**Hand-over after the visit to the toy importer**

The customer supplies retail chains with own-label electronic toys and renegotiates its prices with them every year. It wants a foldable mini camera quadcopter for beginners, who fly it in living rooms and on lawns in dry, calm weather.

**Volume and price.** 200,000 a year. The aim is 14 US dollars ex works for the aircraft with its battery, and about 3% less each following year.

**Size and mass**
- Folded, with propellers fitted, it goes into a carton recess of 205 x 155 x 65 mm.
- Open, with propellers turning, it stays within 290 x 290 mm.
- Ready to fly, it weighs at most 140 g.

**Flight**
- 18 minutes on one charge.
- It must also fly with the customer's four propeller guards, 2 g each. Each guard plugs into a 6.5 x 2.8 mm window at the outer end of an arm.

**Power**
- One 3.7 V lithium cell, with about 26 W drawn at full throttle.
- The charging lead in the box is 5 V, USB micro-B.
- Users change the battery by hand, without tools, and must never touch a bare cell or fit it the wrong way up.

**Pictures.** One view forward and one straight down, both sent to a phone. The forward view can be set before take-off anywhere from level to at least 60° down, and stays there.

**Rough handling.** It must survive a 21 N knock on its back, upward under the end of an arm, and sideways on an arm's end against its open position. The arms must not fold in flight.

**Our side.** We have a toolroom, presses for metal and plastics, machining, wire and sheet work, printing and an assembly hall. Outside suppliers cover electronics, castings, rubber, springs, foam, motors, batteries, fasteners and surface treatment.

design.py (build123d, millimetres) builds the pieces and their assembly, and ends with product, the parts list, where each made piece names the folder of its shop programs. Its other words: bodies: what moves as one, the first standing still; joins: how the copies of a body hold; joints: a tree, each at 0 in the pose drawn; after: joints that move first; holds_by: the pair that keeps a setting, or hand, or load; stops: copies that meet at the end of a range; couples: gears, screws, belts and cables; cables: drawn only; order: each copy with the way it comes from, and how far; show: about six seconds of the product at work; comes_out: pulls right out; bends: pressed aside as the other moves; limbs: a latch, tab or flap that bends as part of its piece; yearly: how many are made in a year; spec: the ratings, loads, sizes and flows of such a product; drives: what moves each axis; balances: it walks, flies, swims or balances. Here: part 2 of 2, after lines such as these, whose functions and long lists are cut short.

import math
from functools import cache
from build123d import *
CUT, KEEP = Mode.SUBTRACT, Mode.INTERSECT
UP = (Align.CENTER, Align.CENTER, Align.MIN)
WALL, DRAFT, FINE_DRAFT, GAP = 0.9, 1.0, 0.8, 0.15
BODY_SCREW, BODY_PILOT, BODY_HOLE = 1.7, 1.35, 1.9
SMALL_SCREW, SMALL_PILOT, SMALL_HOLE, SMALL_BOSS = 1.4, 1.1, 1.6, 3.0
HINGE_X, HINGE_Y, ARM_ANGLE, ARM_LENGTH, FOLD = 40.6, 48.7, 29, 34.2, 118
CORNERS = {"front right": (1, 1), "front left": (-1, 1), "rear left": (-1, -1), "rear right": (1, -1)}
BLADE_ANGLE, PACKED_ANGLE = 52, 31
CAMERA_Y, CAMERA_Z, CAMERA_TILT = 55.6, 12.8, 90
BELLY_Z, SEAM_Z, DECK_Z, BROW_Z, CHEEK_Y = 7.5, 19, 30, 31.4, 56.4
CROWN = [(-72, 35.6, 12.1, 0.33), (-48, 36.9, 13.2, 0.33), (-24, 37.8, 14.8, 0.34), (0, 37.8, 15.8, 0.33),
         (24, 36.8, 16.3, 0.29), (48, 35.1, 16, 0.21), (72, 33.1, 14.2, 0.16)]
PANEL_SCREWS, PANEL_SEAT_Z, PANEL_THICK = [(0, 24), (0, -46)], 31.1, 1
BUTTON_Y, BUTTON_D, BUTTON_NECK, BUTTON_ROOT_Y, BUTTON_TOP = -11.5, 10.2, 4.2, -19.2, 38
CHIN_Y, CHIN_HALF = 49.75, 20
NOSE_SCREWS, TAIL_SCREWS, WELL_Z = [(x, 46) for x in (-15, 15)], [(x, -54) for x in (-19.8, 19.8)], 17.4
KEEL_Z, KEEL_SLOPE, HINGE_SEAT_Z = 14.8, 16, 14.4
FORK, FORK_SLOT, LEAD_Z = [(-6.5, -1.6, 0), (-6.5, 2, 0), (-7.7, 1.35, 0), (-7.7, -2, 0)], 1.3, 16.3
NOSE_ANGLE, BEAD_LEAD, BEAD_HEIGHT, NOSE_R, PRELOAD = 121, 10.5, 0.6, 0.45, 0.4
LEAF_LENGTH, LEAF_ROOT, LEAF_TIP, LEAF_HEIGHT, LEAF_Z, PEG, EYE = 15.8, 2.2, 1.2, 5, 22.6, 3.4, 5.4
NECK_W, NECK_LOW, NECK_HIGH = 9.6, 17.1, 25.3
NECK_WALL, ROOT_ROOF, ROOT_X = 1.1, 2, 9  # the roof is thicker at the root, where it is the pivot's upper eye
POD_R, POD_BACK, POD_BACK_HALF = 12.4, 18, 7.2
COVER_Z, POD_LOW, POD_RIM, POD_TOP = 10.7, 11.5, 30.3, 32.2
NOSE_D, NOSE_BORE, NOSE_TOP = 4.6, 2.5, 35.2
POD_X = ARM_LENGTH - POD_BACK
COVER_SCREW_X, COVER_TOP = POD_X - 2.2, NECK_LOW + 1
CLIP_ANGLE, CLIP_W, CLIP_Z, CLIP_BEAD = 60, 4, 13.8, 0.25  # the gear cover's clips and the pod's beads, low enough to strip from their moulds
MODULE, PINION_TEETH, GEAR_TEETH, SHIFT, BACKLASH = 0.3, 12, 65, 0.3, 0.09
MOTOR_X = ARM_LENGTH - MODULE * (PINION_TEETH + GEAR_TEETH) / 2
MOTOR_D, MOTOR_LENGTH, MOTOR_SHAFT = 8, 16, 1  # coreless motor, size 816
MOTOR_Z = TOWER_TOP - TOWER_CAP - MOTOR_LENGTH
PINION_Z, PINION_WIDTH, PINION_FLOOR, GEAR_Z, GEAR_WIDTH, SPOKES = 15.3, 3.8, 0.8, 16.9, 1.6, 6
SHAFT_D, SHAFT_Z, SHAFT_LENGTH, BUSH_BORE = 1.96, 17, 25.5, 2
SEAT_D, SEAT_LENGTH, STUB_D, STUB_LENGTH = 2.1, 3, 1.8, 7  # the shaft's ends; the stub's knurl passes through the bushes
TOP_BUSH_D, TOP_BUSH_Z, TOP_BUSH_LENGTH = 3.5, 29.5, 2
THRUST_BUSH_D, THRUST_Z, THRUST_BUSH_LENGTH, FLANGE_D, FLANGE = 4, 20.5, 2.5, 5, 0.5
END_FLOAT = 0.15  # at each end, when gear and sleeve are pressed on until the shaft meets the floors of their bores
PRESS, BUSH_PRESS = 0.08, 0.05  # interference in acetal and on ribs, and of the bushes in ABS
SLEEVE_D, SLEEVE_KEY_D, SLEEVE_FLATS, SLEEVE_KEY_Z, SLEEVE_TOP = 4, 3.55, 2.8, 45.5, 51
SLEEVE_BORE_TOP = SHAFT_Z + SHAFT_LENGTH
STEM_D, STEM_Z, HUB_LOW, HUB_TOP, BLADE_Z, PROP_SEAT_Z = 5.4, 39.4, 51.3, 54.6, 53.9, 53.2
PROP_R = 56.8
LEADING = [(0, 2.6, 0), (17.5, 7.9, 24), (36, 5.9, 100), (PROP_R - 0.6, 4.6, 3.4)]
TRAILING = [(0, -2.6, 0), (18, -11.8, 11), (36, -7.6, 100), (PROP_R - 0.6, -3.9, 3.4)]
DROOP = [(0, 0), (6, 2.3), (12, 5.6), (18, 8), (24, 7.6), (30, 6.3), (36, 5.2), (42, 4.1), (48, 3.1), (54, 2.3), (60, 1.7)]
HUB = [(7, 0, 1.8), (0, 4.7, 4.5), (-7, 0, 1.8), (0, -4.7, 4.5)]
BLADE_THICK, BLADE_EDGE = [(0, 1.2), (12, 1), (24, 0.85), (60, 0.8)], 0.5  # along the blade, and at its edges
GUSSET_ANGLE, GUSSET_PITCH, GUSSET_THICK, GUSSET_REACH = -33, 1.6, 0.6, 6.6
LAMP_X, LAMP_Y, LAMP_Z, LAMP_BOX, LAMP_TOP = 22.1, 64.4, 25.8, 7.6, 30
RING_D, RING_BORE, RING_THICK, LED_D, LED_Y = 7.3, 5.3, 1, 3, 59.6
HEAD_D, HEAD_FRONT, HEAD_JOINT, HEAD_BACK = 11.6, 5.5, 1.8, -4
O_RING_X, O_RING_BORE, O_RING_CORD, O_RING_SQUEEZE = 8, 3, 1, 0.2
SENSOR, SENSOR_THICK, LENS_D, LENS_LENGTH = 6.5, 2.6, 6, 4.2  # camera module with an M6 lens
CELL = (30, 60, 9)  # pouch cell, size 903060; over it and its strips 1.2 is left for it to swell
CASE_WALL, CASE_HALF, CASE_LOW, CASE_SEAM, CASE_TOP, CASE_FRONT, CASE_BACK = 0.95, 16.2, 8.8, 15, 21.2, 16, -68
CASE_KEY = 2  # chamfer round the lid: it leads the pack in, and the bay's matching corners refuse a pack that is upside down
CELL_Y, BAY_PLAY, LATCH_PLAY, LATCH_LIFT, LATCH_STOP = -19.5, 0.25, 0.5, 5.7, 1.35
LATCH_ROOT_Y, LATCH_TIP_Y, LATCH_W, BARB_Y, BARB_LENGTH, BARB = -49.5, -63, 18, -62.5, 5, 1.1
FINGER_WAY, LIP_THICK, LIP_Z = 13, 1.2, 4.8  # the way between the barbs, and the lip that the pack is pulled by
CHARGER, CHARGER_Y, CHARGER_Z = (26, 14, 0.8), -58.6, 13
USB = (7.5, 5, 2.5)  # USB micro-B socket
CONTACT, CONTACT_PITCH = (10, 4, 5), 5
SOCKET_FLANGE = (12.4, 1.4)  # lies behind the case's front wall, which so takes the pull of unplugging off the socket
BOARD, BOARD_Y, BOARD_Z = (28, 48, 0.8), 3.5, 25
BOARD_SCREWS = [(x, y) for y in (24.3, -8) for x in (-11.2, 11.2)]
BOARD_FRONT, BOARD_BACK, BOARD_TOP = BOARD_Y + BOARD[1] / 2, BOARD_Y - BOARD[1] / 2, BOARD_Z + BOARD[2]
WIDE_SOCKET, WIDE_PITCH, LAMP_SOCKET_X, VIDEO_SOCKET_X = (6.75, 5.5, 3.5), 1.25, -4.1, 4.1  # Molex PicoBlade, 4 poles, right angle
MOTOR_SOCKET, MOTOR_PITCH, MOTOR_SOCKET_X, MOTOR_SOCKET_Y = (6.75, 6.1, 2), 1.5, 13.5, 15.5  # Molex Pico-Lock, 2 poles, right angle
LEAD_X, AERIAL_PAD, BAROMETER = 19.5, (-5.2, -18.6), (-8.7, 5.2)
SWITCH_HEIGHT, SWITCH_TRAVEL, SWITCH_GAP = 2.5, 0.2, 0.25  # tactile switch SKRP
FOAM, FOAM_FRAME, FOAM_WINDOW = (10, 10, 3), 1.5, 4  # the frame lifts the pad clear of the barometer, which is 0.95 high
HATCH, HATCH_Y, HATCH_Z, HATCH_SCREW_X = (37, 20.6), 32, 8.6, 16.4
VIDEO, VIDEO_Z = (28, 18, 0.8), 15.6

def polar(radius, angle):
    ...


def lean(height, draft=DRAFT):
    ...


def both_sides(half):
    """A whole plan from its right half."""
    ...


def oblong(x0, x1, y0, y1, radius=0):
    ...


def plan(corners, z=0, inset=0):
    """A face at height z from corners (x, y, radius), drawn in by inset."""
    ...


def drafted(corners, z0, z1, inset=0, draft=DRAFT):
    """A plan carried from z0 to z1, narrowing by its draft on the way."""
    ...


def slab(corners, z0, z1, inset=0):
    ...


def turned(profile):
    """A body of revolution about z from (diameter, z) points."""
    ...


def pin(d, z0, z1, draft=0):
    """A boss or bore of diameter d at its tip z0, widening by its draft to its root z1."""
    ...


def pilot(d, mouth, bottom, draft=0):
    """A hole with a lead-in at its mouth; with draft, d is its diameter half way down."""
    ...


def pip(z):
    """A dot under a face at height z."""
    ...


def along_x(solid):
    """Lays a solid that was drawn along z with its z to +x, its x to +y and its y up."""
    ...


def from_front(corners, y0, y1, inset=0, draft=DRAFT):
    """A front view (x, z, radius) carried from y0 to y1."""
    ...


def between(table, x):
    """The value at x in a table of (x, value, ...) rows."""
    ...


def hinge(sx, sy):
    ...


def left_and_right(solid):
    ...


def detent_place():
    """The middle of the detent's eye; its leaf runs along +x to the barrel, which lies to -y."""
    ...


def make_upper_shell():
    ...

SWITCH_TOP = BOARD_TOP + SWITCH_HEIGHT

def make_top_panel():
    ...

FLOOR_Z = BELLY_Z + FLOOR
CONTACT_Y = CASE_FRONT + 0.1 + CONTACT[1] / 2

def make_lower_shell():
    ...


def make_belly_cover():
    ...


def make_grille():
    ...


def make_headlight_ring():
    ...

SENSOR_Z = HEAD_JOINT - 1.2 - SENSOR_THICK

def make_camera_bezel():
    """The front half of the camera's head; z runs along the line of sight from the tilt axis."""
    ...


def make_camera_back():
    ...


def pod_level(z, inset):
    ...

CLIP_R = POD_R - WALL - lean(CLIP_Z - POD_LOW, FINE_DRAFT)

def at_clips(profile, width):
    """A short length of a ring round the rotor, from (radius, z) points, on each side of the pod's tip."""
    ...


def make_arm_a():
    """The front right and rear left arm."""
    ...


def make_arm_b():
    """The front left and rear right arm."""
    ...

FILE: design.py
@cache
def make_gear_cover():
    """Closes the pod and, a step higher, the neck's channel."""
    half = NECK_W / 2 - NECK_WALL - 0.1
    with BuildPart() as cover:
        extrude(pod_level(COVER_Z, 0), POD_LOW - COVER_Z, dir=(0, 0, 1))
        chamfer(cover.edges().group_by(Axis.Z)[0], 0.3)
        with BuildPart():  # lip inside the pod's wall
            loft([pod_level(POD_LOW, WALL + 0.1), pod_level(POD_LOW + 0.9, WALL + 0.2)], ruled=True)
            extrude(pod_level(POD_LOW, 2 * WALL + 0.1), 2, dir=(0, 0, 1), mode=CUT)
        # Two clips snap over the pod's beads, bear lightly on its wall and hold the end that is far from the screw
        crest, back, top = CLIP_R + 0.03, POD_R - 2 * WALL - 0.2, CLIP_Z + 1.3
        shank = crest - CLIP_BEAD
        add(at_clips([(back, POD_LOW), (shank, POD_LOW), (shank, CLIP_Z), (crest, CLIP_Z + CLIP_BEAD), (crest, CLIP_Z + CLIP_BEAD + 0.2), (shank - 0.15, top), (back + lean(top - POD_LOW), top)], CLIP_W))
        add(from_front([(POD_X, POD_LOW, 0), (POD_X + 1.2, POD_LOW, 0), (POD_X + 0.9, COVER_TOP, 0), (NECK_W / 2 + 0.2, COVER_TOP, 0), (NECK_W / 2 + 0.2, NECK_LOW, 0), (POD_X - 0.1, NECK_LOW, 0)], -half, half, draft=0))
        with Locations((COVER_SCREW_X, 0)):
            add(pin(SMALL_BOSS + 1.7, COVER_Z, NECK_LOW, FINE_DRAFT))
            add(pin(SMALL_BOSS - 0.15, NECK_LOW - 0.2, COVER_Z, FINE_DRAFT), mode=CUT)
            add(pin(SMALL_HOLE, COVER_Z, COVER_TOP), mode=CUT)
        # A finger clamps the motor against its tower's cap, and holes let out the air that enters by the pod's vents
        add(drafted(oblong(MOTOR_X - 3.8, MOTOR_X - 2.7, -1.2, 1.2), MOTOR_Z, POD_LOW, 0, -DRAFT))
        with Locations((ARM_LENGTH, 0)):
            vent = pin(5.5, POD_LOW, COVER_Z, DRAFT)
            add(vent, mode=CUT)
            with PolarLocations(6.8, 6):
                add(vent, mode=CUT)
        with Locations((MOTOR_X, 0)), GridLocations(0, 8.4, 1, 2):
            add(pin(4.5, POD_LOW, COVER_Z, DRAFT), mode=CUT)
    return cover.part


def make_detent():  # drawn unbent, its nose in the barrel by the preload
    with BuildPart() as detent:
        with BuildSketch():
            inner, end = -LEAF_ROOT / 2, LEAF_LENGTH + NOSE_R
            add(plan(oblong(-EYE / 2, EYE / 2 + 0.4, -EYE / 2, EYE / 2, 0.8)))
            add(plan([(0, inner, 0), (end, inner, 0), (end, inner + LEAF_TIP, 0), (EYE / 2, inner + LEAF_ROOT, 0), (0, inner + LEAF_ROOT, 0)]))
            add(plan(oblong(LEAF_LENGTH - NOSE_R, end, inner - BEAD_HEIGHT - PRELOAD, inner + LEAF_TIP - 0.1, NOSE_R - 0.01)))
            Rectangle(PEG - PRESS, PEG - PRESS, mode=CUT)
        extrude(amount=LEAF_HEIGHT / 2, both=True)
    return detent.part


# ---------------------------------------------------------------- rotor drive
def teeth(count, shift, thinning):
    """An involute spur gear's outline, 20 degrees, with a tooth on +x."""
    pressure, pitch = math.radians(20), MODULE * count / 2
    base, root, tip = pitch * math.cos(pressure), pitch + MODULE * (shift - 1.4), pitch + MODULE * (shift + 1)
    involute = lambda a: math.tan(a) - a
    thick = MODULE * (math.pi / 2 + 2 * shift * math.tan(pressure)) - thinning
    half = lambda r: math.degrees(thick / 2 / pitch + involute(pressure) - involute(math.acos(min(base / r, 1))))
    foot, step, edges = max(base, root), 360 / count, []
    for k in range(count):
        for side in (-1, 1):
            flank = [polar(r, k * step + side * half(r)) for r in (foot, (foot + tip) / 2, tip)]
            edges.append(Edge.make_three_point_arc(*flank))
            if foot > root:
                edges.append(Edge.make_line(polar(root, k * step + side * half(root)), flank[0]))
        edges.append(Edge.make_line(polar(tip, k * step - half(tip)), polar(tip, k * step + half(tip))))
        edges.append(Edge.make_line(polar(root, k * step + half(root)), polar(root, (k + 1) * step - half(root))))
    return Face(Wire(edges))


def make_pinion():
    with BuildPart() as pinion:
        extrude(teeth(PINION_TEETH, SHIFT, BACKLASH / 3), PINION_WIDTH, dir=(0, 0, 1))
        add(pilot(MOTOR_SHAFT - 0.05, PINION_WIDTH, PINION_FLOOR), mode=CUT)
    return pinion.part


def make_main_gear():
    rim = MODULE * GEAR_TEETH / 2 - 1.4
    with BuildPart() as gear:
        extrude(teeth(GEAR_TEETH, -SHIFT, 2 * BACKLASH / 3), GEAR_WIDTH, dir=(0, 0, 1))
        Hole(rim)
        with PolarLocations(rim / 2 + 0.3, SPOKES):
            Box(rim, 1.1, 1.2, align=UP)
        add(pin(4.2, THRUST_Z - END_FLOAT - GEAR_Z, 0, DRAFT))
        add(pin(4.2, SHAFT_Z - WALL - GEAR_Z, 0))
        add(pilot(SEAT_D - PRESS, THRUST_Z - END_FLOAT - GEAR_Z, SHAFT_Z - GEAR_Z), mode=CUT)
    return gear.part


SHAFT_CHAMFER = 0.3
STUB_Z = SHAFT_LENGTH - STUB_LENGTH


def shaft_profile(journal):
    """(diameter, z) from the gear's seat to the sleeve's stub; both are knurled, and drawn plain"""
    return [(0, 0), (SEAT_D - 2 * SHAFT_CHAMFER, 0), (SEAT_D, SHAFT_CHAMFER), (SEAT_D, SEAT_LENGTH), (journal, SEAT_LENGTH), (journal, STUB_Z - SHAFT_CHAMFER),
            (STUB_D, STUB_Z), (STUB_D, SHAFT_LENGTH - SHAFT_CHAMFER), (STUB_D - 2 * SHAFT_CHAMFER, SHAFT_LENGTH), (0, SHAFT_LENGTH)]


def make_rotor_shaft():
    with BuildPart() as shaft:
        add(turned(shaft_profile(SHAFT_D)))
    return shaft.part


def sleeve_key(play):
    """The sleeve's upper part, whose two flats drive the propeller, so that its screw takes no torque."""
    d = SLEEVE_KEY_D + play
    with BuildPart() as key:
        add(pin(d - 0.2, SLEEVE_TOP, STEM_Z - 0.1, 0.55))
        add(left_and_right(drafted(oblong((SLEEVE_FLATS + play) / 2, 4, -4, 4), SLEEVE_TOP, SLEEVE_KEY_Z + play, 0, FINE_DRAFT)), mode=CUT)
    return key.part


def make_sleeve():
    with BuildPart() as sleeve:
        add(pin(SLEEVE_D - 0.1, STEM_Z - 0.1, NOSE_TOP + END_FLOAT, FINE_DRAFT))
        add(sleeve_key(0))
        add(pilot(STUB_D - PRESS, NOSE_TOP + END_FLOAT, SLEEVE_BORE_TOP), mode=CUT)
        add(pilot(SMALL_PILOT, SLEEVE_TOP, SLEEVE_BORE_TOP + 2.5), mode=CUT)
    return sleeve.part


def blade_point(r, s, side):
    """A point of a blade's upper (side 1), middle (0) or lower (-1) surface, s of the way from its leading to its trailing edge, and on past both."""
    front, back, along = between(LEADING, r), between(TRAILING, r), min(max(s, 0), 1)
    droop = between(DROOP, r) * (along ** 1.7 if s < 1 else 1 + 0.85 * (1 - math.exp(2 * (1 - s))))
    slope = 1.7 * between(DROOP, r) * along ** 0.7 / (front - back)
    thick = (BLADE_EDGE + (between(BLADE_THICK, r) - BLADE_EDGE) * math.sin(math.pi * along ** 0.8) ** 0.35) * math.hypot(1, slope)
    return Vector(r, front - s * (front - back), BLADE_Z - 0.55 - droop + side * thick / 2)


def blade_sheet(depth=0):
    """The twisted aerofoil that a blade's plan is cut from or, with a depth, all that lies so far under its middle surface."""
    sections = []
    for r, _ in DROOP:
        top, low = ([blade_point(r, k / 8, side * (not depth)) - Vector(0, 0, depth * (side < 0)) for k in range(-2, 11)] for side in (1, -1))
        curves = [Edge.make_spline(points, parameters=list(range(len(points)))) for points in (top, low)]
        sections.append(Face(Wire([curves[0], Edge.make_line(top[-1], low[-1]), curves[1], Edge.make_line(low[0], top[0])])))
    with BuildPart() as sheet:
        loft(sections)
    return sheet.part


def screw_recess():
    return pin(3.2, PROP_SEAT_Z, HUB_TOP, 6)


@cache
def make_propeller_a():
    """Turns anticlockwise seen from above: front right and rear left."""
    with BuildPart() as blade:
        add(blade_sheet())
        with BuildPart():  # two gussets from the hub onto the blade's root
            side = [(3, HUB_LOW, 0), (GUSSET_REACH, HUB_LOW, 0), (GUSSET_REACH, HUB_LOW + 1.1, 0), (4.4, HUB_TOP - 0.6, 0), (3, HUB_TOP - 0.6, 0)]
            for y in (-GUSSET_PITCH / 2, GUSSET_PITCH / 2):
                add(from_front(side, y - GUSSET_THICK / 2, y + GUSSET_THICK / 2, draft=0).rotate(Axis.Z, GUSSET_ANGLE))
            add(blade_sheet(5), mode=CUT)
        add(slab(TRAILING + [(PROP_R + 0.2, 0.3, 4)] + LEADING[::-1], 30, 60), mode=KEEP)
        add(slab(oblong(-1, 0.5, -4, 4), 30, 60), mode=CUT)
    with BuildPart() as propeller:
        with PolarLocations(0, 2):
            add(blade.part)
        with BuildPart() as hub:
            add(drafted(HUB, HUB_LOW, HUB_TOP))
            chamfer(hub.edges().group_by(Axis.Z)[-1], 0.4)
        add(pin(STEM_D - 0.1, STEM_Z, HUB_LOW, FINE_DRAFT))
        add(sleeve_key(0.12), mode=CUT)
        add(pin(SMALL_HOLE, SLEEVE_TOP, HUB_TOP), mode=CUT)
        add(screw_recess(), mode=CUT)
    return propeller.part


def make_propeller_b():
    """Turns clockwise seen from above: front left and rear right."""
    with BuildPart() as propeller:
        add(make_propeller_a())
        mirror(about=Plane.XZ, mode=Mode.REPLACE)
        with GridLocations(STEM_D + 3.6, 0, 2, 1):
            add(pip(HUB_LOW))
    return propeller.part


# ---------------------------------------------------------------- battery
CASE_PLAN = both_sides([(11.5, CASE_BACK, 3), (CASE_HALF, CASE_BACK + 1.6, 1.5), (CASE_HALF, CASE_FRONT, 1.5)])
USB_Z = CHARGER_Z + CHARGER[2] + USB[2] / 2


def case_ports(z0, z1):
    """Half of each opening at the case's seam: the connector's in front, the charging socket's and the lamp's behind."""
    return [slab(oblong(-CONTACT[0] / 2, CONTACT[0] / 2, CASE_FRONT - 2, CASE_FRONT + 1), max(z0, CASE_SEAM - CONTACT[2] / 2), min(z1, CASE_SEAM + CONTACT[2] / 2)),
            slab(oblong(-USB[0] / 2, USB[0] / 2, CASE_BACK - 1, CASE_BACK + 2), max(z0, USB_Z - USB[2] / 2 - 0.2), min(z1, USB_Z + USB[2] / 2 + 0.2), -0.2),
            slab(oblong(7, 8.6, CASE_BACK - 1, CASE_BACK + 2), max(z0, CASE_SEAM - 0.7), min(z1, CASE_SEAM + 0.7))]


def barb():
    low = CASE_LOW - BARB
    return along_x(slab([(BARB_Y, CASE_LOW + 0.2, 0), (BARB_Y, low, 0), (BARB_Y + BARB_LENGTH / 4, low, 0), (BARB_Y + BARB_LENGTH, CASE_LOW, 0), (BARB_Y + BARB_LENGTH, CASE_LOW + 0.2, 0)], FINGER_WAY / 2 + 0.2, LATCH_W / 2 - 0.1))


def make_battery_tray():
    floor = CASE_LOW + CASE_WALL
    with BuildPart() as tray:
        add(drafted(CASE_PLAN, CASE_SEAM, CASE_LOW))
        add(drafted(CASE_PLAN, CASE_SEAM, floor, CASE_WALL), mode=CUT)
        add(case_ports(0, CASE_SEAM), mode=CUT)
        # The latch is a tongue of the floor with a barb at each side. One finger presses its ribs up and draws the pack out by the lip
        with BuildSketch(Plane.XY.offset(CASE_LOW)):
            add(plan(oblong(-LATCH_W / 2 - 1, LATCH_W / 2 + 1, LATCH_TIP_Y - 1, LATCH_ROOT_Y)))
            add(plan(oblong(-LATCH_W / 2, LATCH_W / 2, LATCH_TIP_Y, LATCH_ROOT_Y)), mode=CUT)
        extrude(amount=CASE_WALL, mode=CUT)
        add(left_and_right(barb()))
        grip = FINGER_WAY / 2 - 0.5
        with Locations((0, BARB_Y + 2.6)), GridLocations(0, 2.2, 1, 3):
            add(drafted(oblong(1 - grip, grip - 1, -0.55, 0.55), CASE_LOW, CASE_LOW - BARB, 0, 8))
        add(drafted(oblong(-grip, grip, CASE_BACK + 0.2, CASE_BACK + 0.2 + LIP_THICK, 0.4), CASE_LOW, LIP_Z))
        # A rib on the tongue meets the charging board before a finger can overbend it
        add(drafted(oblong(-3, 3, BARB_Y - 0.4, BARB_Y + 0.6), CHARGER_Z - LATCH_STOP, floor - 0.1, 0, -DRAFT))
        # A wall backs the connector and keeps it off the cell, and ribs carry it
        back = CASE_FRONT - CONTACT[1]
        add(drafted(oblong(-CONTACT[0] / 2, CONTACT[0] / 2, back - 1.2, back - 0.1), CASE_SEAM + CONTACT[2] / 2, floor - 0.1, 0, -FINE_DRAFT))
        add(left_and_right(slab(oblong(3, 4, back - 0.5, CASE_FRONT - 0.5), floor - 0.1, CASE_SEAM - CONTACT[2] / 2)))
        # The charging board lies on two ribs between stops, which take the USB plug's push and pull and keep the board off the cell
        x, ahead, behind = LATCH_W / 2 + 1.3, CHARGER_Y + CHARGER[1] / 2 + 0.1, CHARGER_Y - CHARGER[1] / 2 - 0.1
        add(left_and_right(drafted(oblong(x + 0.1, x + 1, behind - 0.5, ahead + 0.5), CHARGER_Z, floor - 0.1, 0, -DRAFT)))
        add(left_and_right(drafted(oblong(x, CASE_HALF - 0.6, ahead, ahead + 1.2), CASE_SEAM - 0.3, floor - 0.1, 0, -FINE_DRAFT)))
        add(left_and_right(drafted(oblong(x, x + 1.2, CASE_BACK + 0.7, behind), CASE_SEAM - 0.3, floor - 0.1, 0, -FINE_DRAFT)))
    return tray.part


def lid_body(depth):
    """The lid with its chamfer, at a depth under its surface."""
    knee, top = CASE_TOP - CASE_KEY - 0.42 * depth, CASE_TOP - depth
    inset = depth + lean(knee - CASE_SEAM)
    with BuildPart() as body:
        loft([plan(CASE_PLAN, CASE_SEAM, depth), plan(CASE_PLAN, knee, inset), plan(CASE_PLAN, top, inset + top - knee)], ruled=True)
    return body.part


def make_battery_lid():
    with BuildPart() as lid:
        add(lid_body(0))
        add(lid_body(CASE_WALL), mode=CUT)
        add(case_ports(CASE_SEAM, 40), mode=CUT)
        # Tongues locate it in the tray; ribs hold the charging board down
        for y0, y1 in ((CHARGER_Y - 3, CHARGER_Y + 3), (CELL_Y + CELL[1] / 2 + 0.5, CASE_FRONT - 2)):
            inner = CASE_HALF - CASE_WALL
            add(left_and_right(drafted(oblong(inner - 1, inner + 0.1, y0, y1), CASE_SEAM, CASE_TOP - 1.35, 0, -DRAFT)))
            add(left_and_right(slab(oblong(inner - 1, inner - 0.1, y0, y1), CASE_SEAM - 1.2, CASE_SEAM)))
        add(left_and_right(drafted(oblong(10.5, 11.4, CHARGER_Y - 4, CHARGER_Y + 4), CHARGER_Z + CHARGER[2], CASE_TOP - 0.5, 0, -DRAFT)))
    return lid.part


# ---------------------------------------------------------------- boards
def make_flight_board():
    with BuildPart() as board:
        with BuildSketch():
            with Locations((0, BOARD_Y)):
                RectangleRounded(BOARD[0], BOARD[1], 1)
            with Locations(*BOARD_SCREWS):
                Circle(SMALL_HOLE / 2, mode=CUT)
        extrude(amount=BOARD[2])
    return board.part


def make_barometer_frame():
    with BuildPart() as frame:
        with BuildSketch():
            RectangleRounded(FOAM[0], FOAM[1], 1)
            Circle(FOAM_WINDOW / 2, mode=CUT)
        extrude(amount=FOAM_FRAME)
    return frame.part


def make_barometer_foam():
    with BuildPart() as foam:
        with BuildSketch():
            RectangleRounded(FOAM[0], FOAM[1], 1)
        extrude(amount=FOAM[2])
    return foam.part


# ---------------------------------------------------------------- bought parts
def tapping_screw(d, length):
    with BuildPart() as screw:
        add(turned([(0, -length), (0.2 * d, -length), (d, 0.8 * d - length), (d, 0), (1.9 * d, 0), (1.9 * d, 0.48 * d), (1.3 * d, 0.83 * d), (0, 0.83 * d)]))
        with Locations((0, 0, 0.35 * d)):
            Box(1.1 * d, 0.25 * d, d, align=UP, mode=CUT)
            Box(0.25 * d, 1.1 * d, d, align=UP, mode=CUT)
    return screw.part


def make_motor():
    with BuildPart() as can:
        add(turned([(0, 0), (MOTOR_D - 0.6, 0), (MOTOR_D, 0.3), (MOTOR_D, MOTOR_LENGTH - 1.2), (5, MOTOR_LENGTH - 1.2), (5, MOTOR_LENGTH), (0, MOTOR_LENGTH)]))
        add(pin(MOTOR_SHAFT + 0.04, 0, MOTOR_LENGTH - 2), mode=CUT)
    return can.part


def make_motor_rotor():
    with BuildPart() as rotor:
        add(pin(MOTOR_SHAFT, PINION_Z + PINION_FLOOR - MOTOR_Z, MOTOR_LENGTH - 2.05))
    return rotor.part


def bush(d, length, flange=0):
    with BuildPart() as ring:
        Cylinder(d / 2, length, align=UP)
        chamfer(ring.edges().group_by(Axis.Z)[-1], 0.15)
        if flange:
            Cylinder(FLANGE_D / 2, flange, align=UP)
        Hole(BUSH_BORE / 2)
    return ring.part


def make_top_bush():
    return bush(TOP_BUSH_D, TOP_BUSH_LENGTH)


def make_thrust_bush():  # its flange takes the lift from the gear's hub
    return bush(THRUST_BUSH_D, THRUST_BUSH_LENGTH, FLANGE)


def make_led():
    with BuildPart() as led:
        add(pin(LED_D, 1, 5.2))
        fillet(led.edges().group_by(Axis.Z)[-1], 1.45)
        add(pin(3.8, 0, 1))
        with GridLocations(2.5, 0, 2, 1):
            Box(0.5, 0.5, 4, align=(Align.CENTER, Align.CENTER, Align.MAX))
    return led.part


def make_o_ring():
    with BuildPart() as ring:
        Torus((O_RING_BORE + O_RING_CORD) / 2, O_RING_CORD / 2)
    return ring.part


def make_camera_module():
    with BuildPart() as module:
        add(slab(oblong(-SENSOR / 2, SENSOR / 2, -SENSOR / 2, SENSOR / 2, 1), 0, SENSOR_THICK))
        top = SENSOR_THICK + LENS_LENGTH
        add(turned([(0, 1), (LENS_D, 1), (LENS_D, top), (LENS_D - 1.2, top), (3, top - 0.6), (2, top - 0.3), (0, top - 0.2)]))
    return module.part


def make_video_module():
    w, l, t = VIDEO
    with BuildPart() as module:
        add(slab(oblong(-w / 2, w / 2, -l / 2, l / 2, 1), 0, t))
        add(slab(oblong(-12.5, -4.5, -4, 4), t, t + 1))  # Wi-Fi processor
        add(slab(oblong(5.5, 11.5, -1, 4), t, t + 1.2))  # memory
        add(slab(oblong(-4, 4, 5, 8.5), t, t + 1.4))  # socket of the front camera
        add(slab(oblong(-4, 4, 5.5, 8.5), -1.4, 0))  # socket of the downward camera
    return module.part


def make_cell():
    with BuildPart() as cell:
        Box(*CELL, align=UP)
        fillet(cell.edges().filter_by(Axis.Y), 1.5)
    return cell.part


def make_charger():
    w, l, t = CHARGER
    back = CASE_BACK + 0.5 - CHARGER_Y
    with BuildPart() as charger:
        add(slab(oblong(-w / 2, w / 2, -l / 2, l / 2, 1), 0, t))
        add(from_front(oblong(-USB[0] / 2, USB[0] / 2, t, t + USB[2], 0.6), back, back + USB[1], draft=0))
        add(from_front(oblong(-USB[0] / 2, USB[0] / 2, t, t + USB[2], 0.6), back, back + 3.5, 0.3, 0), mode=CUT)
        add(slab(oblong(-8, -3, -1, 3), t, t + 1.5))  # charger
        add(slab(oblong(2, 8, 0, 3), t, t + 1.1))  # protection switches
        add(slab(oblong(7, 8.6, -6.5, -5.5), t, t + 0.8))  # charge lamp
    return charger.part


def make_battery_socket():
    w, l, h = CONTACT
    with BuildPart() as socket:
        Box(w, l, h)
        with Locations((0, l / 2 - CASE_WALL - GAP)):
            Box(*SOCKET_FLANGE, h, align=(Align.CENTER, Align.MAX, Align.CENTER))
        with Locations((0, 0.3)), GridLocations(CONTACT_PITCH, 0, 2, 1):
            Box(0.7, l - 0.6, 3, mode=CUT)
    return socket.part


def make_bay_connector():
    """Hangs from the flight board; its origin lies in its body, behind its blades and midway between them."""
    w, l, h = CONTACT
    with BuildPart() as connector:
        add(slab(oblong(-w / 2, w / 2, -l / 2, l / 2), -h / 2, BOARD_Z - CASE_SEAM))
        Box(w + 2.4, 1.4, h)
        with Locations((0, -l / 2 - 1.6)), GridLocations(CONTACT_PITCH, 0, 2, 1):
            Box(0.6, 3.2, 2.6)
        chamfer(connector.edges().filter_by(Axis.X).group_by(Axis.Y)[0], 0.6)
    return connector.part


def socket(size):
    """Hangs under the board, its mouth at y = 0 facing +y."""
    w, l, h = size
    with BuildPart() as housing:
        add(slab(oblong(-w / 2, w / 2, -l, 0), -h, 0))
        add(plug(size, 0.04), mode=CUT)
    return housing.part


def plug(size, less=0):
    w, _, h = size
    half = (w - less) / 2 - 0.5
    with BuildPart() as housing:
        add(slab(oblong(-half, half, -3, 1), 0.5 - h, -0.3))
        add(slab(oblong(-0.6, 0.6, -3, 1), 0.25 - h, -1))  # key
    return housing.part


def make_switch():
    with BuildPart() as switch:
        Box(4.2, 3.2, SWITCH_HEIGHT - 0.5, align=UP)
        add(pin(2.05, SWITCH_HEIGHT, 0.5 - SWITCH_TRAVEL), mode=CUT)
    return switch.part


def make_switch_plunger():
    with BuildPart() as plunger:
        add(pin(2, SWITCH_HEIGHT, 0.5))
    return plunger.part


# ---------------------------------------------------------------- places
HINGES = [hinge(*corner) for corner in CORNERS.values()]
HANDS = [sx * sy for sx, sy in CORNERS.values()]
ROTORS = [h * Pos(ARM_LENGTH, 0) for h in HINGES]
MOTORS = [h * Pos(MOTOR_X, 0) for h in HINGES]
BLADES = [r * Rot(0, 0, hand * (180 - BLADE_ANGLE - ARM_ANGLE)) for r, hand in zip(ROTORS, HANDS)]
FLIP, FORWARD = Rot(180, 0, 0), Rot(-90, 0, 0)
HEAD = Pos(0, CAMERA_Y, CAMERA_Z) * FORWARD
MOTOR_SOCKETS = [Pos(sx * MOTOR_SOCKET_X, sy * MOTOR_SOCKET_Y, BOARD_Z) * Rot(0, 0, -90 * sx) for sx, sy in CORNERS.values()]
WIDE_SOCKETS = [Pos(x, BOARD_FRONT, BOARD_Z) for x in (LAMP_SOCKET_X, VIDEO_SOCKET_X)]
SWITCH = Pos(0, BUTTON_Y, BOARD_TOP)


def detent_at(h, hand):
    return h * (detent_place() if hand > 0 else FLIP * Pos(0, 0, -2 * detent_place().position.Z) * detent_place())


if __name__ == "__main__":
    arm_a, arm_b, propeller_a, propeller_b = make_arm_a(), make_arm_b(), make_propeller_a(), make_propeller_b()
    gear_cover, detent, pinion, main_gear, sleeve = make_gear_cover(), make_detent(), make_pinion(), make_main_gear(), make_sleeve()
    shaft, top_bush, thrust_bush, motor, motor_rotor = make_rotor_shaft(), make_top_bush(), make_thrust_bush(), make_motor(), make_motor_rotor()
    ring, led, camera, o_ring = make_headlight_ring(), make_led(), make_camera_module(), make_o_ring()
    shell_screw, board_screw = tapping_screw(BODY_SCREW, 7), tapping_screw(SMALL_SCREW, 5)
    propeller_screw, cover_screw = tapping_screw(SMALL_SCREW, 6), tapping_screw(SMALL_SCREW, 5)
    socket_2, plug_2, socket_4, plug_4 = socket(MOTOR_SOCKET), plug(MOTOR_SOCKET), socket(WIDE_SOCKET), plug(WIDE_SOCKET)
    assembly = Compound(children=[
        Location() * make_upper_shell(),  # Upper shell-1
        Location() * make_lower_shell(),  # Lower shell-1
        Location() * make_top_panel(),  # Top panel-1
        Location() * make_grille(),  # Grille-1
        Location() * make_belly_cover(),  # Belly cover-1
        *[Pos(x, LAMP_Y, LAMP_Z) * FORWARD * ring for x in (LAMP_X, -LAMP_X)],  # Headlight ring
        *[Pos(x, LED_Y, LAMP_Z) * FORWARD * led for x in (LAMP_X, -LAMP_X)],  # Headlight LED
        HEAD * make_camera_bezel(),  # Camera bezel-1
        HEAD * make_camera_back(),  # Camera back-1
        *[Pos(x, CAMERA_Y, CAMERA_Z) * Rot(0, 90, 0) * o_ring for x in (O_RING_X, -O_RING_X)],  # Friction ring
        HEAD * Pos(0, 0, SENSOR_Z) * camera,  # Camera module-1
        Pos(0, HATCH_Y, FLOOR_Z + 3.6 + SENSOR_THICK) * FLIP * camera,  # Camera module-2
        Pos(0, HATCH_Y, VIDEO_Z) * make_video_module(),  # Video module-1
        Pos(0, 0, BOARD_Z) * make_flight_board(),  # Flight board-1
        Pos(*BAROMETER, BOARD_TOP) * make_barometer_frame(),  # Barometer frame-1
        Pos(*BAROMETER, BOARD_TOP + FOAM_FRAME) * make_barometer_foam(),  # Barometer foam-1
        SWITCH * make_switch(),  # Power switch-1
        SWITCH * make_switch_plunger(),  # Switch plunger-1
        *[place * socket_2 for place in MOTOR_SOCKETS],  # Motor socket
        *[place * plug_2 for place in MOTOR_SOCKETS],  # Motor plug
        *[place * socket_4 for place in WIDE_SOCKETS],  # Four-pole socket
        *[place * plug_4 for place in WIDE_SOCKETS],  # Four-pole plug
        Pos(0, CONTACT_Y, CASE_SEAM) * make_bay_connector(),  # Bay connector-1
        Location() * make_battery_tray(),  # Battery tray-1
        Location() * make_battery_lid(),  # Battery lid-1
        Pos(0, CELL_Y, CASE_LOW + CASE_WALL) * make_cell(),  # Cell-1
        Pos(0, CHARGER_Y, CHARGER_Z) * make_charger(),  # Charging board-1
        Pos(0, CASE_FRONT - CONTACT[1] / 2, CASE_SEAM) * make_battery_socket(),  # Battery socket-1
        *[place * arm_a for place in HINGES[0::2]],  # Arm A
        *[place * arm_b for place in HINGES[1::2]],  # Arm B
        *[place * gear_cover for place in HINGES],  # Gear cover
        *[detent_at(place, hand) * detent for place, hand in zip(HINGES, HANDS)],  # Detent
        *[place * Pos(0, 0, MOTOR_Z) * motor for place in MOTORS],  # Motor
        *[place * Pos(0, 0, MOTOR_Z) * motor_rotor for place in MOTORS],  # Motor rotor
        *[place * Pos(0, 0, PINION_Z) * Rot(0, 0, 180) * pinion for place in MOTORS],  # Pinion
        *[place * Pos(0, 0, GEAR_Z) * main_gear for place in ROTORS],  # Main gear
        *[place * Pos(0, 0, SHAFT_Z) * shaft for place in ROTORS],  # Rotor shaft
        *[place * Pos(0, 0, TOP_BUSH_Z) * top_bush for place in ROTORS],  # Top bush
        *[place * Pos(0, 0, THRUST_Z) * thrust_bush for place in ROTORS],  # Thrust bush
        *[place * sleeve for place in BLADES],  # Sleeve
        *[place * propeller_a for place in BLADES[0::2]],  # Propeller A
        *[place * propeller_b for place in BLADES[1::2]],  # Propeller B
        *[place * Pos(0, 0, PROP_SEAT_Z) * propeller_screw for place in BLADES],  # Propeller screw
        *[place * Pos(COVER_SCREW_X, 0, NECK_LOW - 0.2) * FLIP * cover_screw for place in HINGES],  # Cover screw
        *[Pos(x, HATCH_Y, BELLY_Z) * FLIP * cover_screw for x in (HATCH_SCREW_X, -HATCH_SCREW_X)],  # Cover screw

        *[Pos(x, y, WELL_Z) * FLIP * cover_screw for x, y in NOSE_SCREWS + TAIL_SCREWS],  # Cover screw
        *[place * Pos(0, 0, HINGE_SEAT_Z) * FLIP * shell_screw for place in HINGES],  # Shell screw
        *[Pos(x, y, PANEL_SEAT_Z - WALL) * FLIP * board_screw for x, y in PANEL_SCREWS],  # Board screw
        *[Pos(x, y, BOARD_Z) * FLIP * board_screw for x, y in BOARD_SCREWS],  # Board screw
    ])


# ---------------------------------------------------------------- the product
BLACK, WHITE = "#2e2e30 plastic", "#f2f2f0 plastic"
KNOCK = 21
NUMBERS = {name: k + 1 for k, name in enumerate(CORNERS)}
MOTOR_NAME = "coreless brushed motor 816 with knurled shaft end, 3.7 V 1.7 A, 0.45 ohm, 55000 rpm"
SWITCH_NAME = "tactile switch SKRP, 4.2 x 3.2 x 2.5, 16 V 50 mA, 0.2 mm travel"


def made(name, material, finish, **more):
    return {name: {"folder": name.lower().replace(" ", "_"), "material": material, "finish": finish, **more}}


def spot(place, *point):
    return [round(v, 3) for v in (place * Pos(*point)).position]


def arm_copy(k):
    return f"Arm {'AB'[(k - 1) % 2]}-{(k + 1) // 2}"


def propeller_copy(k):
    return f"Propeller {'AB'[(k - 1) % 2]}-{(k + 1) // 2}"


def corner_joints(name, k):
    hand = HANDS[k - 1]
    return [{"name": f"{name} fold", "type": "hinge", "on": "body", "moves": f"{name} arm", "at": spot(HINGES[k - 1], 0, 0, SEAM_Z), "axis": [0, 0, -hand],
             "range": [0, FOLD], "holds_by": [f"Detent-{k}", arm_copy(k)]},
            {"name": f"{name} rotor", "type": "hinge", "on": f"{name} arm", "moves": f"{name} propeller", "at": spot(ROTORS[k - 1], 0, 0, TOP_BUSH_Z), "axis": [0, 0, hand]},
            {"name": f"{name} motor", "type": "hinge", "on": f"{name} arm", "moves": f"{name} armature", "at": spot(MOTORS[k - 1], 0, 0, MOTOR_Z), "axis": [0, 0, hand]}]


def corner_bodies(name, k):
    return {f"{name} arm": [arm_copy(k), *[f"{piece}-{k}" for piece in ("Gear cover", "Cover screw", "Motor", "Top bush", "Thrust bush")]],
            f"{name} propeller": [propeller_copy(k), *[f"{piece}-{k}" for piece in ("Main gear", "Rotor shaft", "Sleeve", "Propeller screw")]],
            f"{name} armature": [f"Motor rotor-{k}", f"Pinion-{k}"]}


def corner_joins(k):
    return [[f"Top bush-{k}", arm_copy(k), "press"], [f"Thrust bush-{k}", arm_copy(k), "press"], [f"Motor-{k}", arm_copy(k), "press"], [f"Gear cover-{k}", arm_copy(k), "snap"],
            [f"Pinion-{k}", f"Motor rotor-{k}", "press"], [f"Main gear-{k}", f"Rotor shaft-{k}", "press"], [f"Sleeve-{k}", f"Rotor shaft-{k}", "press"],
            [f"Detent-{k}", "Upper shell-1", "press"], [f"Motor socket-{k}", "Flight board-1", "solder"], [f"Motor plug-{k}", f"Motor socket-{k}", "press"]]


ABOVE, BELOW, AHEAD, BEHIND = [0, 0, 1], [0, 0, -1], [0, 1, 0], [0, -1, 0]


def put(copies, way=None, travel=30):
    return {"put": [copies] if isinstance(copies, str) else copies, **({"from": way, "travel": travel} if way else {})}


def each(piece, count=4, first=1):
    return [f"{piece}-{k}" for k in range(first, first + count)]


def arm_steps(k):
    return [{"group": f"motor {k}", "steps": [put([f"Motor-{k}", f"Motor rotor-{k}"]), put(f"Pinion-{k}", BELOW, 8)]},
            {"group": f"gear {k}", "steps": [put(f"Main gear-{k}"), put(f"Rotor shaft-{k}", ABOVE, 10)]},
            {"group": f"arm {k}", "steps": [put(arm_copy(k)), put(f"Top bush-{k}", BELOW, 25), put(f"Thrust bush-{k}", BELOW, 15), put(f"@motor {k}", BELOW), put(f"@gear {k}", BELOW, 36),
                                           put(f"Sleeve-{k}", ABOVE, 12), put(f"Gear cover-{k}", BELOW, 10), put(f"Cover screw-{k}", BELOW, 14)]}]


def folds(folded):
    return {f"{name} fold": FOLD * folded for name in CORNERS}


def rotors(angle, folded=False):
    """Turns the rotors on by that angle and leaves all blades parallel, as they are packed."""
    return {f"{name} rotor": angle + BLADE_ANGLE + sx * sy * PACKED_ANGLE + FOLD * folded for name, (sx, sy) in CORNERS.items()}


def lead(d, colour, route):
    """A cable through corners (body, point), each rounded to a little over three diameters."""
    bodies, points = [body for body, _ in route], [Vector(point) for _, point in route]
    ways = [(b - a).normalized() for a, b in zip(points, points[1:])]
    through = [(bodies[0], points[0], ways[0])]
    for body, corner, a, b in zip(bodies[1:], points[1:], ways, ways[1:]):
        run = max(3.1 * d * math.tan(math.radians(a.get_angle(b)) / 2), 0.3)
        through += [(body, corner - a * run, a), (body, corner + b * run, b)]
    through.append((bodies[-1], points[-1], ways[-1]))
    return {"d": d, "finish": f"{colour} plastic", "through": [[body, *([round(v, 3) for v in vector] for vector in vectors)] for body, *vectors in through]}


def on(body, *points):
    return [(body, point) for point in points]


MOTOR_LEAD_D, SIGNAL_D, FLAT_D = 0.6, 0.55, 0.3  # 28 AWG in FEP, 30 AWG, and flat cable or strip, which is drawn round at its thickness
PLUG_Y, PLUG_Z = BOARD_FRONT + 1, BOARD_Z - WIDE_SOCKET[2] / 2


def motor_lead(name, side):
    """From the brush plate down the tower's long slot, along the neck, through the hollow pivot, the fork and the keel, and beside the bay to its plug."""
    k, (sx, sy) = NUMBERS[name], CORNERS[name]
    place, apart = HINGES[k - 1], side * MOTOR_LEAD_D / 2
    top, neck_z = MOTOR_Z + MOTOR_LENGTH - 0.6, NECK_HIGH - ROOT_ROOF - 1.6 - apart * sx * sy
    arm = [(MOTOR_X - 2.5, apart, top), (MOTOR_X - 4.6, apart, top), (MOTOR_X - 4.6, apart, neck_z), (COVER_SCREW_X + 1.2, side * 2.4, neck_z), (10, side * 2.4, neck_z)]
    # Both leads pass the post on the side that the arm folds to, so that their free span swings evenly about the way down
    arm += [(u, -sx * sy * v, neck_z) for u, v in ((5, 1.3), (1.5, 2.5), (-1.5, 2.5))]
    pivot = [(-2.9, apart, SEAM_Z + 0.3), (-2.9, apart, LEAD_Z), (-21, apart, LEAD_Z)]
    x, y, z = sx * LEAD_X + sy * apart, sy * MOTOR_SOCKET_Y - sx * side * MOTOR_PITCH / 2, BOARD_Z - MOTOR_SOCKET[2] / 2
    inside = [(x, sy * 32, z), (x, y, z), (sx * (MOTOR_SOCKET_X + 1), y, z)]
    colour = {(-1, -1): "red", (-1, 1): "blue", (1, -1): "white", (1, 1): "black"}[sx * sy, side]  # red and white are plus
    route = [(body, spot(place, *point)) for body, points in ((f"{name} arm", arm), ("body", pivot)) for point in points]
    return lead(MOTOR_LEAD_D, colour, route + on("body", *inside))


def pole(centre, k):
    return centre + (k - 1.5) * WIDE_PITCH


def lamp_lead(k):
    x, plug_x = (-LAMP_X, LAMP_X)[k // 2] + (-1.25, 1.25)[k % 2], pole(LAMP_SOCKET_X, k)
    return lead(SIGNAL_D, ("red", "black")[k % 2], on("body", (x, LED_Y - 4, LAMP_Z), (x, 40 + 0.7 * k, LAMP_Z + 2), (plug_x, PLUG_Y + 8 + k, PLUG_Z + 4), (plug_x, PLUG_Y + 3, PLUG_Z), (plug_x, PLUG_Y, PLUG_Z)))


VIDEO_TOP, CHARGER_TOP, CONTACT_TOP, OVER_CELL = VIDEO_Z + VIDEO[2], CHARGER_Z + CHARGER[2], CASE_SEAM + CONTACT[2] / 2, CASE_LOW + CASE_WALL + CELL[2] + 0.25
# Rails
#   VBAT, 3.7 V, 7 A at full throttle and 9.1 A at most: cell > protection module (trips at 10 A) > copper strips > blade connector J1 on the flight board.
#   +3V0, 40 mA, from VBAT by regulator U5: controller U1, inertial sensor U2, barometer U3 and receiver U4, all on the flight board.
#   VIDEO, 3.7 V, 0.25 A, from VBAT by Q6 and Q7: J7 > three leads with the control line > video module, which feeds both cameras by flat cables.
# Loads
#   Motors, 1.7 A each at full throttle: 5 A low-side switches Q1 to Q4 with flyback diodes > 3 A plugs J2 to J5 > a 28 AWG pair through each hollow pivot.
#   Each switch has a shunt (R14 to R17) on an input of its own. The controller reads it in every PWM period, holds the motor to 2.2 A,
#   and cuts a motor that stays at that limit for 0.3 s, as a blocked one does.
#   Headlights, 15 mA each: R10, R11 and Q5 > J6 > a pair to each LED. They have their own output, and flash for pairing and a low cell.
# The power button presses SW1; the controller then opens Q1 to Q7, which cuts the drives. There are no brakes or encoders.
cables = [
    *[motor_lead(name, side) for name in CORNERS for side in (1, -1)],
    *[lamp_lead(k) for k in range(4)],
    # The video module's leads lie in a loop, so that the belly cover hangs aside while they are plugged in through the hatch
    *[lead(SIGNAL_D, colour, on("body", (x, PLUG_Y, PLUG_Z), (x, 42, PLUG_Z), (x, 42, VIDEO_TOP + 3), (x, 24.5, VIDEO_TOP + 3), (x, 24.5, VIDEO_TOP)))
      for x, colour in ((pole(VIDEO_SOCKET_X, k), colour) for k, colour in ((0, "yellow"), (1, "black"), (2, "red")))],
    lead(FLAT_D, "orange", on("camera", (0, CAMERA_Y + SENSOR_Z, CAMERA_Z), (0, CAMERA_Y + HEAD_BACK - 0.5, CAMERA_Z))
         + on("body", (0, CHIN_Y - 2.5, CAMERA_Z + 2), (0, CHIN_Y - 3.5, LAMP_Z), (0, HATCH_Y + 11, LAMP_Z), (0, HATCH_Y + 11, VIDEO_TOP + 0.7), (0, HATCH_Y + 8.5, VIDEO_TOP + 0.7))),
    # The downward camera's cable folds back under the video module, so that it is plugged in before the module goes on
    lead(FLAT_D, "orange", on("body", *[(0, HATCH_Y + y, z) for y, z in ((-SENSOR / 2, VIDEO_Z - 1.1), (-5.3, VIDEO_Z - 1.1), (-5.3, HATCH_Z + 0.5),
                                                                         (-8.6, HATCH_Z + 0.5), (-8.6, VIDEO_Z - 0.45), (5.5, VIDEO_Z - 0.45))])),
    # Inside the battery: the cell's tabs, and two copper strips, 4 x 0.15 in polyimide sleeves, over the cell to the socket
    *[lead(FLAT_D, colour, on("battery", (x, CELL_Y - CELL[1] / 2, CHARGER_TOP + 1.5), (x, CHARGER_Y + 5.5, CHARGER_TOP + 1.5), (x, CHARGER_Y + 5.5, CHARGER_TOP)))
      for x, colour in ((-8, "red"), (8, "black"))],
    *[lead(FLAT_D, colour, on("battery", (x, CHARGER_Y + 5.5, CHARGER_TOP), (x, CHARGER_Y + 5.5, OVER_CELL), (x, CASE_FRONT - 2.5, OVER_CELL), (x, CASE_FRONT - 2.5, CONTACT_TOP)))
      for x, colour in ((-CONTACT_PITCH / 2, "red"), (CONTACT_PITCH / 2, "black"))],
    # Aerials of the receiver and the video module, a quarter wave each; their far ends are open
    lead(SIGNAL_D, "grey", on("body", (*AERIAL_PAD, BOARD_TOP), (*AERIAL_PAD, BOARD_TOP + 6), (-8, -44, BOARD_TOP + 8))),
    lead(SIGNAL_D, "grey", on("body", (-10, HATCH_Y + 6.5, VIDEO_TOP), (-10, HATCH_Y + 6.5, LAMP_Z - 2), (-8, 62, LAMP_Z - 2))),
]

product = {
    "name": "Folding camera quadcopter",
    "yearly": 200000,
    "balances": True,
    "pieces": {
        **made("Upper shell", "ABS", BLACK), **made("Lower shell", "ABS", BLACK), **made("Top panel", "ABS", BLACK),
        **made("Grille", "ABS", BLACK), **made("Belly cover", "ABS", BLACK), **made("Headlight ring", "PC", WHITE),
        **made("Camera bezel", "ABS", BLACK), **made("Camera back", "ABS", BLACK),
        **made("Battery tray", "ABS", BLACK), **made("Battery lid", "ABS", BLACK),
        **made("Arm A", "ABS", BLACK), **made("Arm B", "ABS", BLACK), **made("Gear cover", "PP", BLACK),
        **made("Detent", "acetal (POM)", "black plastic", flexible=True),
        **made("Pinion", "PA6", WHITE), **made("Main gear", "acetal (POM)", WHITE), **made("Sleeve", "acetal (POM)", WHITE),
        **made("Rotor shaft", "stainless steel 420", "stainless steel"),
        **made("Propeller A", "PP", BLACK), **made("Propeller B", "PP", BLACK),
        **made("Flight board", "FR4", "green"), **made("Barometer frame", "foam", "dark grey foam"), **made("Barometer foam", "foam", "dark grey foam"),
        "Motor": {"bought": MOTOR_NAME, "material": "steel", "finish": "nickel", "grams": 3.4},
        "Motor rotor": {"bought": MOTOR_NAME, "material": "steel", "finish": "steel", "grams": 0.11},
        "Top bush": {"bought": f"oil-impregnated sintered bronze bush {BUSH_BORE} x {TOP_BUSH_D} x {TOP_BUSH_LENGTH}", "material": "sintered bronze", "finish": "bronze", "grams": 0.09},
        "Thrust bush": {"bought": f"oil-impregnated sintered bronze bush {BUSH_BORE} x {THRUST_BUSH_D} x {THRUST_BUSH_LENGTH}, flange {FLANGE_D} x {FLANGE}", "material": "sintered bronze", "finish": "bronze", "grams": 0.18},
        "Friction ring": {"bought": f"ORING {O_RING_BORE}x{O_RING_CORD}", "finish": "black rubber"},
        "Headlight LED": {"bought": "LED 3", "finish": "clear"},
        "Camera module": {"bought": "CMOS camera module 6.5 x 6.5 with M6 lens and flat cable, 2.8 V 0.1 W", "material": "glass", "finish": "#1c2a2e plastic", "grams": 0.5},
        "Video module": {"bought": "2.4 GHz Wi-Fi video module for two cameras, 3.7 V 0.8 W", "material": "FR4", "finish": "#b3261e plastic", "grams": 1.8},
        "Power switch": {"bought": SWITCH_NAME, "material": "steel", "finish": "steel", "grams": 0.04},
        "Switch plunger": {"bought": SWITCH_NAME, "material": "PA6", "finish": "black plastic", "grams": 0.01},
        "Motor socket": {"bought": "1.5 mm wire-to-board socket, 2 poles, right angle, 3 A", "material": "PA6", "finish": WHITE, "grams": 0.1},
        "Motor plug": {"bought": "1.5 mm keyed plug, 2 poles, 3 A", "material": "PA6", "finish": WHITE, "grams": 0.05},
        "Four-pole socket": {"bought": "1.25 mm wire-to-board socket, 4 poles, right angle, 1 A", "material": "PA6", "finish": WHITE, "grams": 0.13},
        "Four-pole plug": {"bought": "1.25 mm keyed plug, 4 poles, 1 A", "material": "PA6", "finish": WHITE, "grams": 0.07},
        "Bay connector": {"bought": "battery blade connector, 2 poles, male, right angle for board mounting, 10 A", "material": "PA6", "finish": "black plastic", "grams": 0.7},
        "Battery socket": {"bought": "battery blade connector, 2 poles, female, with flange, 10 A", "material": "PA6", "finish": "black plastic", "grams": 0.35},
        "Cell": {"bought": "lithium-polymer pouch cell 903060, 3.7 V 2000 mAh 6C", "material": "aluminium", "finish": "aluminium", "grams": 34},
        "Charging board": {"bought": "1S charge and protection module with thermistor, lamp and USB micro-B socket, 5 V 1 A, trips at 10 A", "material": "FR4", "finish": "#1f4f9f plastic", "grams": 1.2},
        "Shell screw": {"bought": f"TAPPING {BODY_SCREW}x7", "finish": "blackened steel"},
        "Board screw": {"bought": f"TAPPING {SMALL_SCREW}x5", "finish": "zinc steel"},
        "Cover screw": {"bought": f"TAPPING {SMALL_SCREW}x5", "finish": "blackened steel"},
        "Propeller screw": {"bought": f"TAPPING {SMALL_SCREW}x6", "finish": "nickel"},
    },
    "bodies": {
        "body": ["Upper shell-1", "Lower shell-1"],
        **{body: copies for name, k in NUMBERS.items() for body, copies in corner_bodies(name, k).items()},
        "camera": ["Camera back-1", "Camera bezel-1", "Camera module-1", *each("Friction ring", 2)],
        "battery": ["Battery tray-1", "Battery lid-1", "Cell-1", "Charging board-1", "Battery socket-1"],
        "plunger": ["Switch plunger-1"],
    },
    "joins": [
        *[join for k in NUMBERS.values() for join in corner_joins(k)],
        *[join for k in (1, 2) for join in ([f"Headlight ring-{k}", "Grille-1", "glue"], [f"Headlight LED-{k}", "Grille-1", "glue"],
                                            [f"Four-pole socket-{k}", "Flight board-1", "solder"], [f"Four-pole plug-{k}", f"Four-pole socket-{k}", "press"])],
        ["Camera bezel-1", "Camera back-1", "glue"], ["Camera module-2", "Belly cover-1", "glue"], ["Video module-1", "Belly cover-1", "glue"],
        ["Power switch-1", "Flight board-1", "solder"], ["Bay connector-1", "Flight board-1", "solder"], ["Grille-1", "Upper shell-1", "press"],
        ["Barometer frame-1", "Flight board-1", "glue"], ["Barometer foam-1", "Barometer frame-1", "glue"],
        ["Battery lid-1", "Battery tray-1", "glue"], ["Cell-1", "Battery tray-1", "glue"], ["Charging board-1", "Battery tray-1", "glue"], ["Battery socket-1", "Battery tray-1", "glue"],
    ],
    "joints": [
        *[joint for name, k in NUMBERS.items() for joint in corner_joints(name, k)],
        {"name": "camera tilt", "type": "hinge", "on": "body", "moves": "camera", "at": [0, CAMERA_Y, CAMERA_Z], "axis": [-1, 0, 0], "range": [-4, CAMERA_TILT], "holds_by": ["Friction ring-1", "Lower shell-1"]},
        {"name": "battery", "type": "slide", "on": "body", "moves": "battery", "at": [0, CELL_Y, CASE_SEAM], "axis": BEHIND, "range": [0, 85], "comes_out": True, "after": {"latch": LATCH_LIFT}},
        {"name": "power button", "type": "slide", "on": "body", "moves": "plunger", "at": [0, BUTTON_Y, SWITCH_TOP], "axis": BELOW, "range": [0, SWITCH_TRAVEL],
         "holds_by": ["Power switch-1", "Switch plunger-1"]},
    ],
    "limbs": [
        {"name": "latch", "of": "Battery tray-1", "box": [[-LATCH_W / 2 - 0.3, LATCH_TIP_Y - 0.3, CASE_LOW - 2], [LATCH_W / 2 + 0.3, LATCH_ROOT_Y, CHARGER_Z - LATCH_STOP + 0.3]],
         "at": [0, LATCH_ROOT_Y, CASE_LOW + CASE_WALL / 2], "axis": [-1, 0, 0], "range": [0, LATCH_LIFT]},
    ],
    "stops": [
        *[{"joint": f"{name} fold", "at": at, "between": [arm_copy(NUMBERS[name]), "Upper shell-1"]} for name in CORNERS for at in (0, FOLD)],
        {"joint": "camera tilt", "at": -4, "between": ["Camera bezel-1", "Grille-1"]},
        {"joint": "camera tilt", "at": CAMERA_TILT, "between": ["Camera bezel-1", "Lower shell-1"]},
        {"joint": "battery", "at": 0, "between": ["Battery tray-1", "Lower shell-1"]},
        {"joint": "power button", "at": SWITCH_TRAVEL, "between": ["Switch plunger-1", "Power switch-1"]},
    ],
    "bends": [[f"Detent-{k}", arm_copy(k)] for k in NUMBERS.values()],
    "couples": [{"follows": f"{name} motor", "drive": f"{name} rotor", "ratio": -GEAR_TEETH / PINION_TEETH, "between": [f"Pinion-{k}", f"Main gear-{k}"]} for name, k in NUMBERS.items()],
    # A motor gives 0.625 mN m/A over 0.18 A, through 65 : 12 at 88%. Each has 0.10 ohm of its own in leads, plug, switch and shunt, and all share 0.05 in the pack.
    # From a cell at 3.7 V they draw 1.7 A each and the propellers lift about 185 g at 6,800 rpm (170 g at 3.5 V); they hover at 5,700 rpm on 1.2 A.
    # The peak is the torque at the board's limit of 2.2 A.
    "drives": [{"joint": f"{name} rotor", "by": [f"Motor-{k}", f"Motor rotor-{k}"], "rated": 0.0045, "peak": 0.006, "speed": 40700} for name, k in NUMBERS.items()],
    "cables": cables,
    "order": [
        *[step for k in NUMBERS.values() for step in arm_steps(k)],
        {"group": "board", "steps": [put("Flight board-1"), put(["Power switch-1", "Switch plunger-1"], ABOVE, 5), put(each("Motor socket") + each("Four-pole socket", 2) + ["Bay connector-1"], BELOW, 6),
                                     put("Barometer frame-1", ABOVE, 5), put("Barometer foam-1", ABOVE, 5)]},
        {"group": "nose", "steps": [put("Grille-1"), put(each("Headlight ring", 2), AHEAD, 8), put(each("Headlight LED", 2), BEHIND, 22)]},
        {"group": "camera", "steps": [put("Camera back-1"), put("Camera module-1", AHEAD, 10), put("Camera bezel-1", AHEAD, 10),
                                      put("Friction ring-1", [1, 0, 0], 4), put("Friction ring-2", [-1, 0, 0], 4)]},
        {"group": "belly", "steps": [put("Lower shell-1"), put("@camera", ABOVE, 16)]},
        {"group": "video unit", "steps": [put("Belly cover-1"), put("Camera module-2", ABOVE, 10), put("Video module-1", ABOVE, 6)]},
        {"group": "battery", "steps": [put("Battery tray-1"), put(["Cell-1", "Charging board-1", "Battery socket-1"], ABOVE, 12), put("Battery lid-1", ABOVE, 10)]},
        # The upper shell lies on its back. Each motor's leads are laid in their fork and slot, in plain sight, before the lower shell goes on
        put("Upper shell-1"), put("Top panel-1", ABOVE, 12), put(each("Board screw", 2), BELOW, 20), put("@board", BELOW, 20), put(each("Board screw", 4, 3), BELOW, 20),
        put(each("Detent"), BELOW, 12), *[put(f"@arm {k}", BELOW, 40) for k in NUMBERS.values()], put("@nose", BELOW, 20),
        *[put(f"Motor plug-{NUMBERS[name]}", [sx, 0, 0], 4) for name, (sx, _) in CORNERS.items()], put("Four-pole plug-1", AHEAD, 5),
        put("@belly", BELOW, 20), put(each("Shell screw") + each("Cover screw", 4, 7), BELOW, 20),
        {"put": ["Four-pole plug-2"], "path": [[0, 5, 0], [0, 0, -25]]}, put("@video unit", BELOW, 14), put(each("Cover screw", 2, 5), BELOW, 10),
        put("@battery", BEHIND, 90), put([propeller_copy(k) for k in NUMBERS.values()], ABOVE, 16), put(each("Propeller screw"), ABOVE, 10),
    ],
    "show": [
        {"light": True, "seconds": 0.2},
        {"move": {**rotors(1080), "camera tilt": 60}, "seconds": 1.6, "steady": True},
        {"move": {**rotors(2160), "camera tilt": 0}, "seconds": 1.4, "steady": True},
        {"move": {**rotors(2160, folded=True), **folds(True)}, "seconds": 1.5},
        {"move": {**rotors(2160), **folds(False)}, "seconds": 1.3},
    ],
    "spec": {"grams": 130, "volts": 3.7, "watts": 26, "run_hours": 0.3, "size": [216, 223, 55],
             "loads": [{"on": "Top panel-1", "newtons": KNOCK, "way": BELOW, "at": [0, 8, between(CROWN, 8)]},
                       {"on": arm_copy(1), "newtons": KNOCK, "way": ABOVE, "at": spot(ROTORS[0], POD_R - WALL / 2, 0, POD_LOW)},
                       {"on": arm_copy(1), "newtons": KNOCK, "way": spot(Rot(0, 0, ARM_ANGLE), 0, 1, 0), "at": spot(ROTORS[0], 0, -POD_R, LEAF_Z)}]},
}
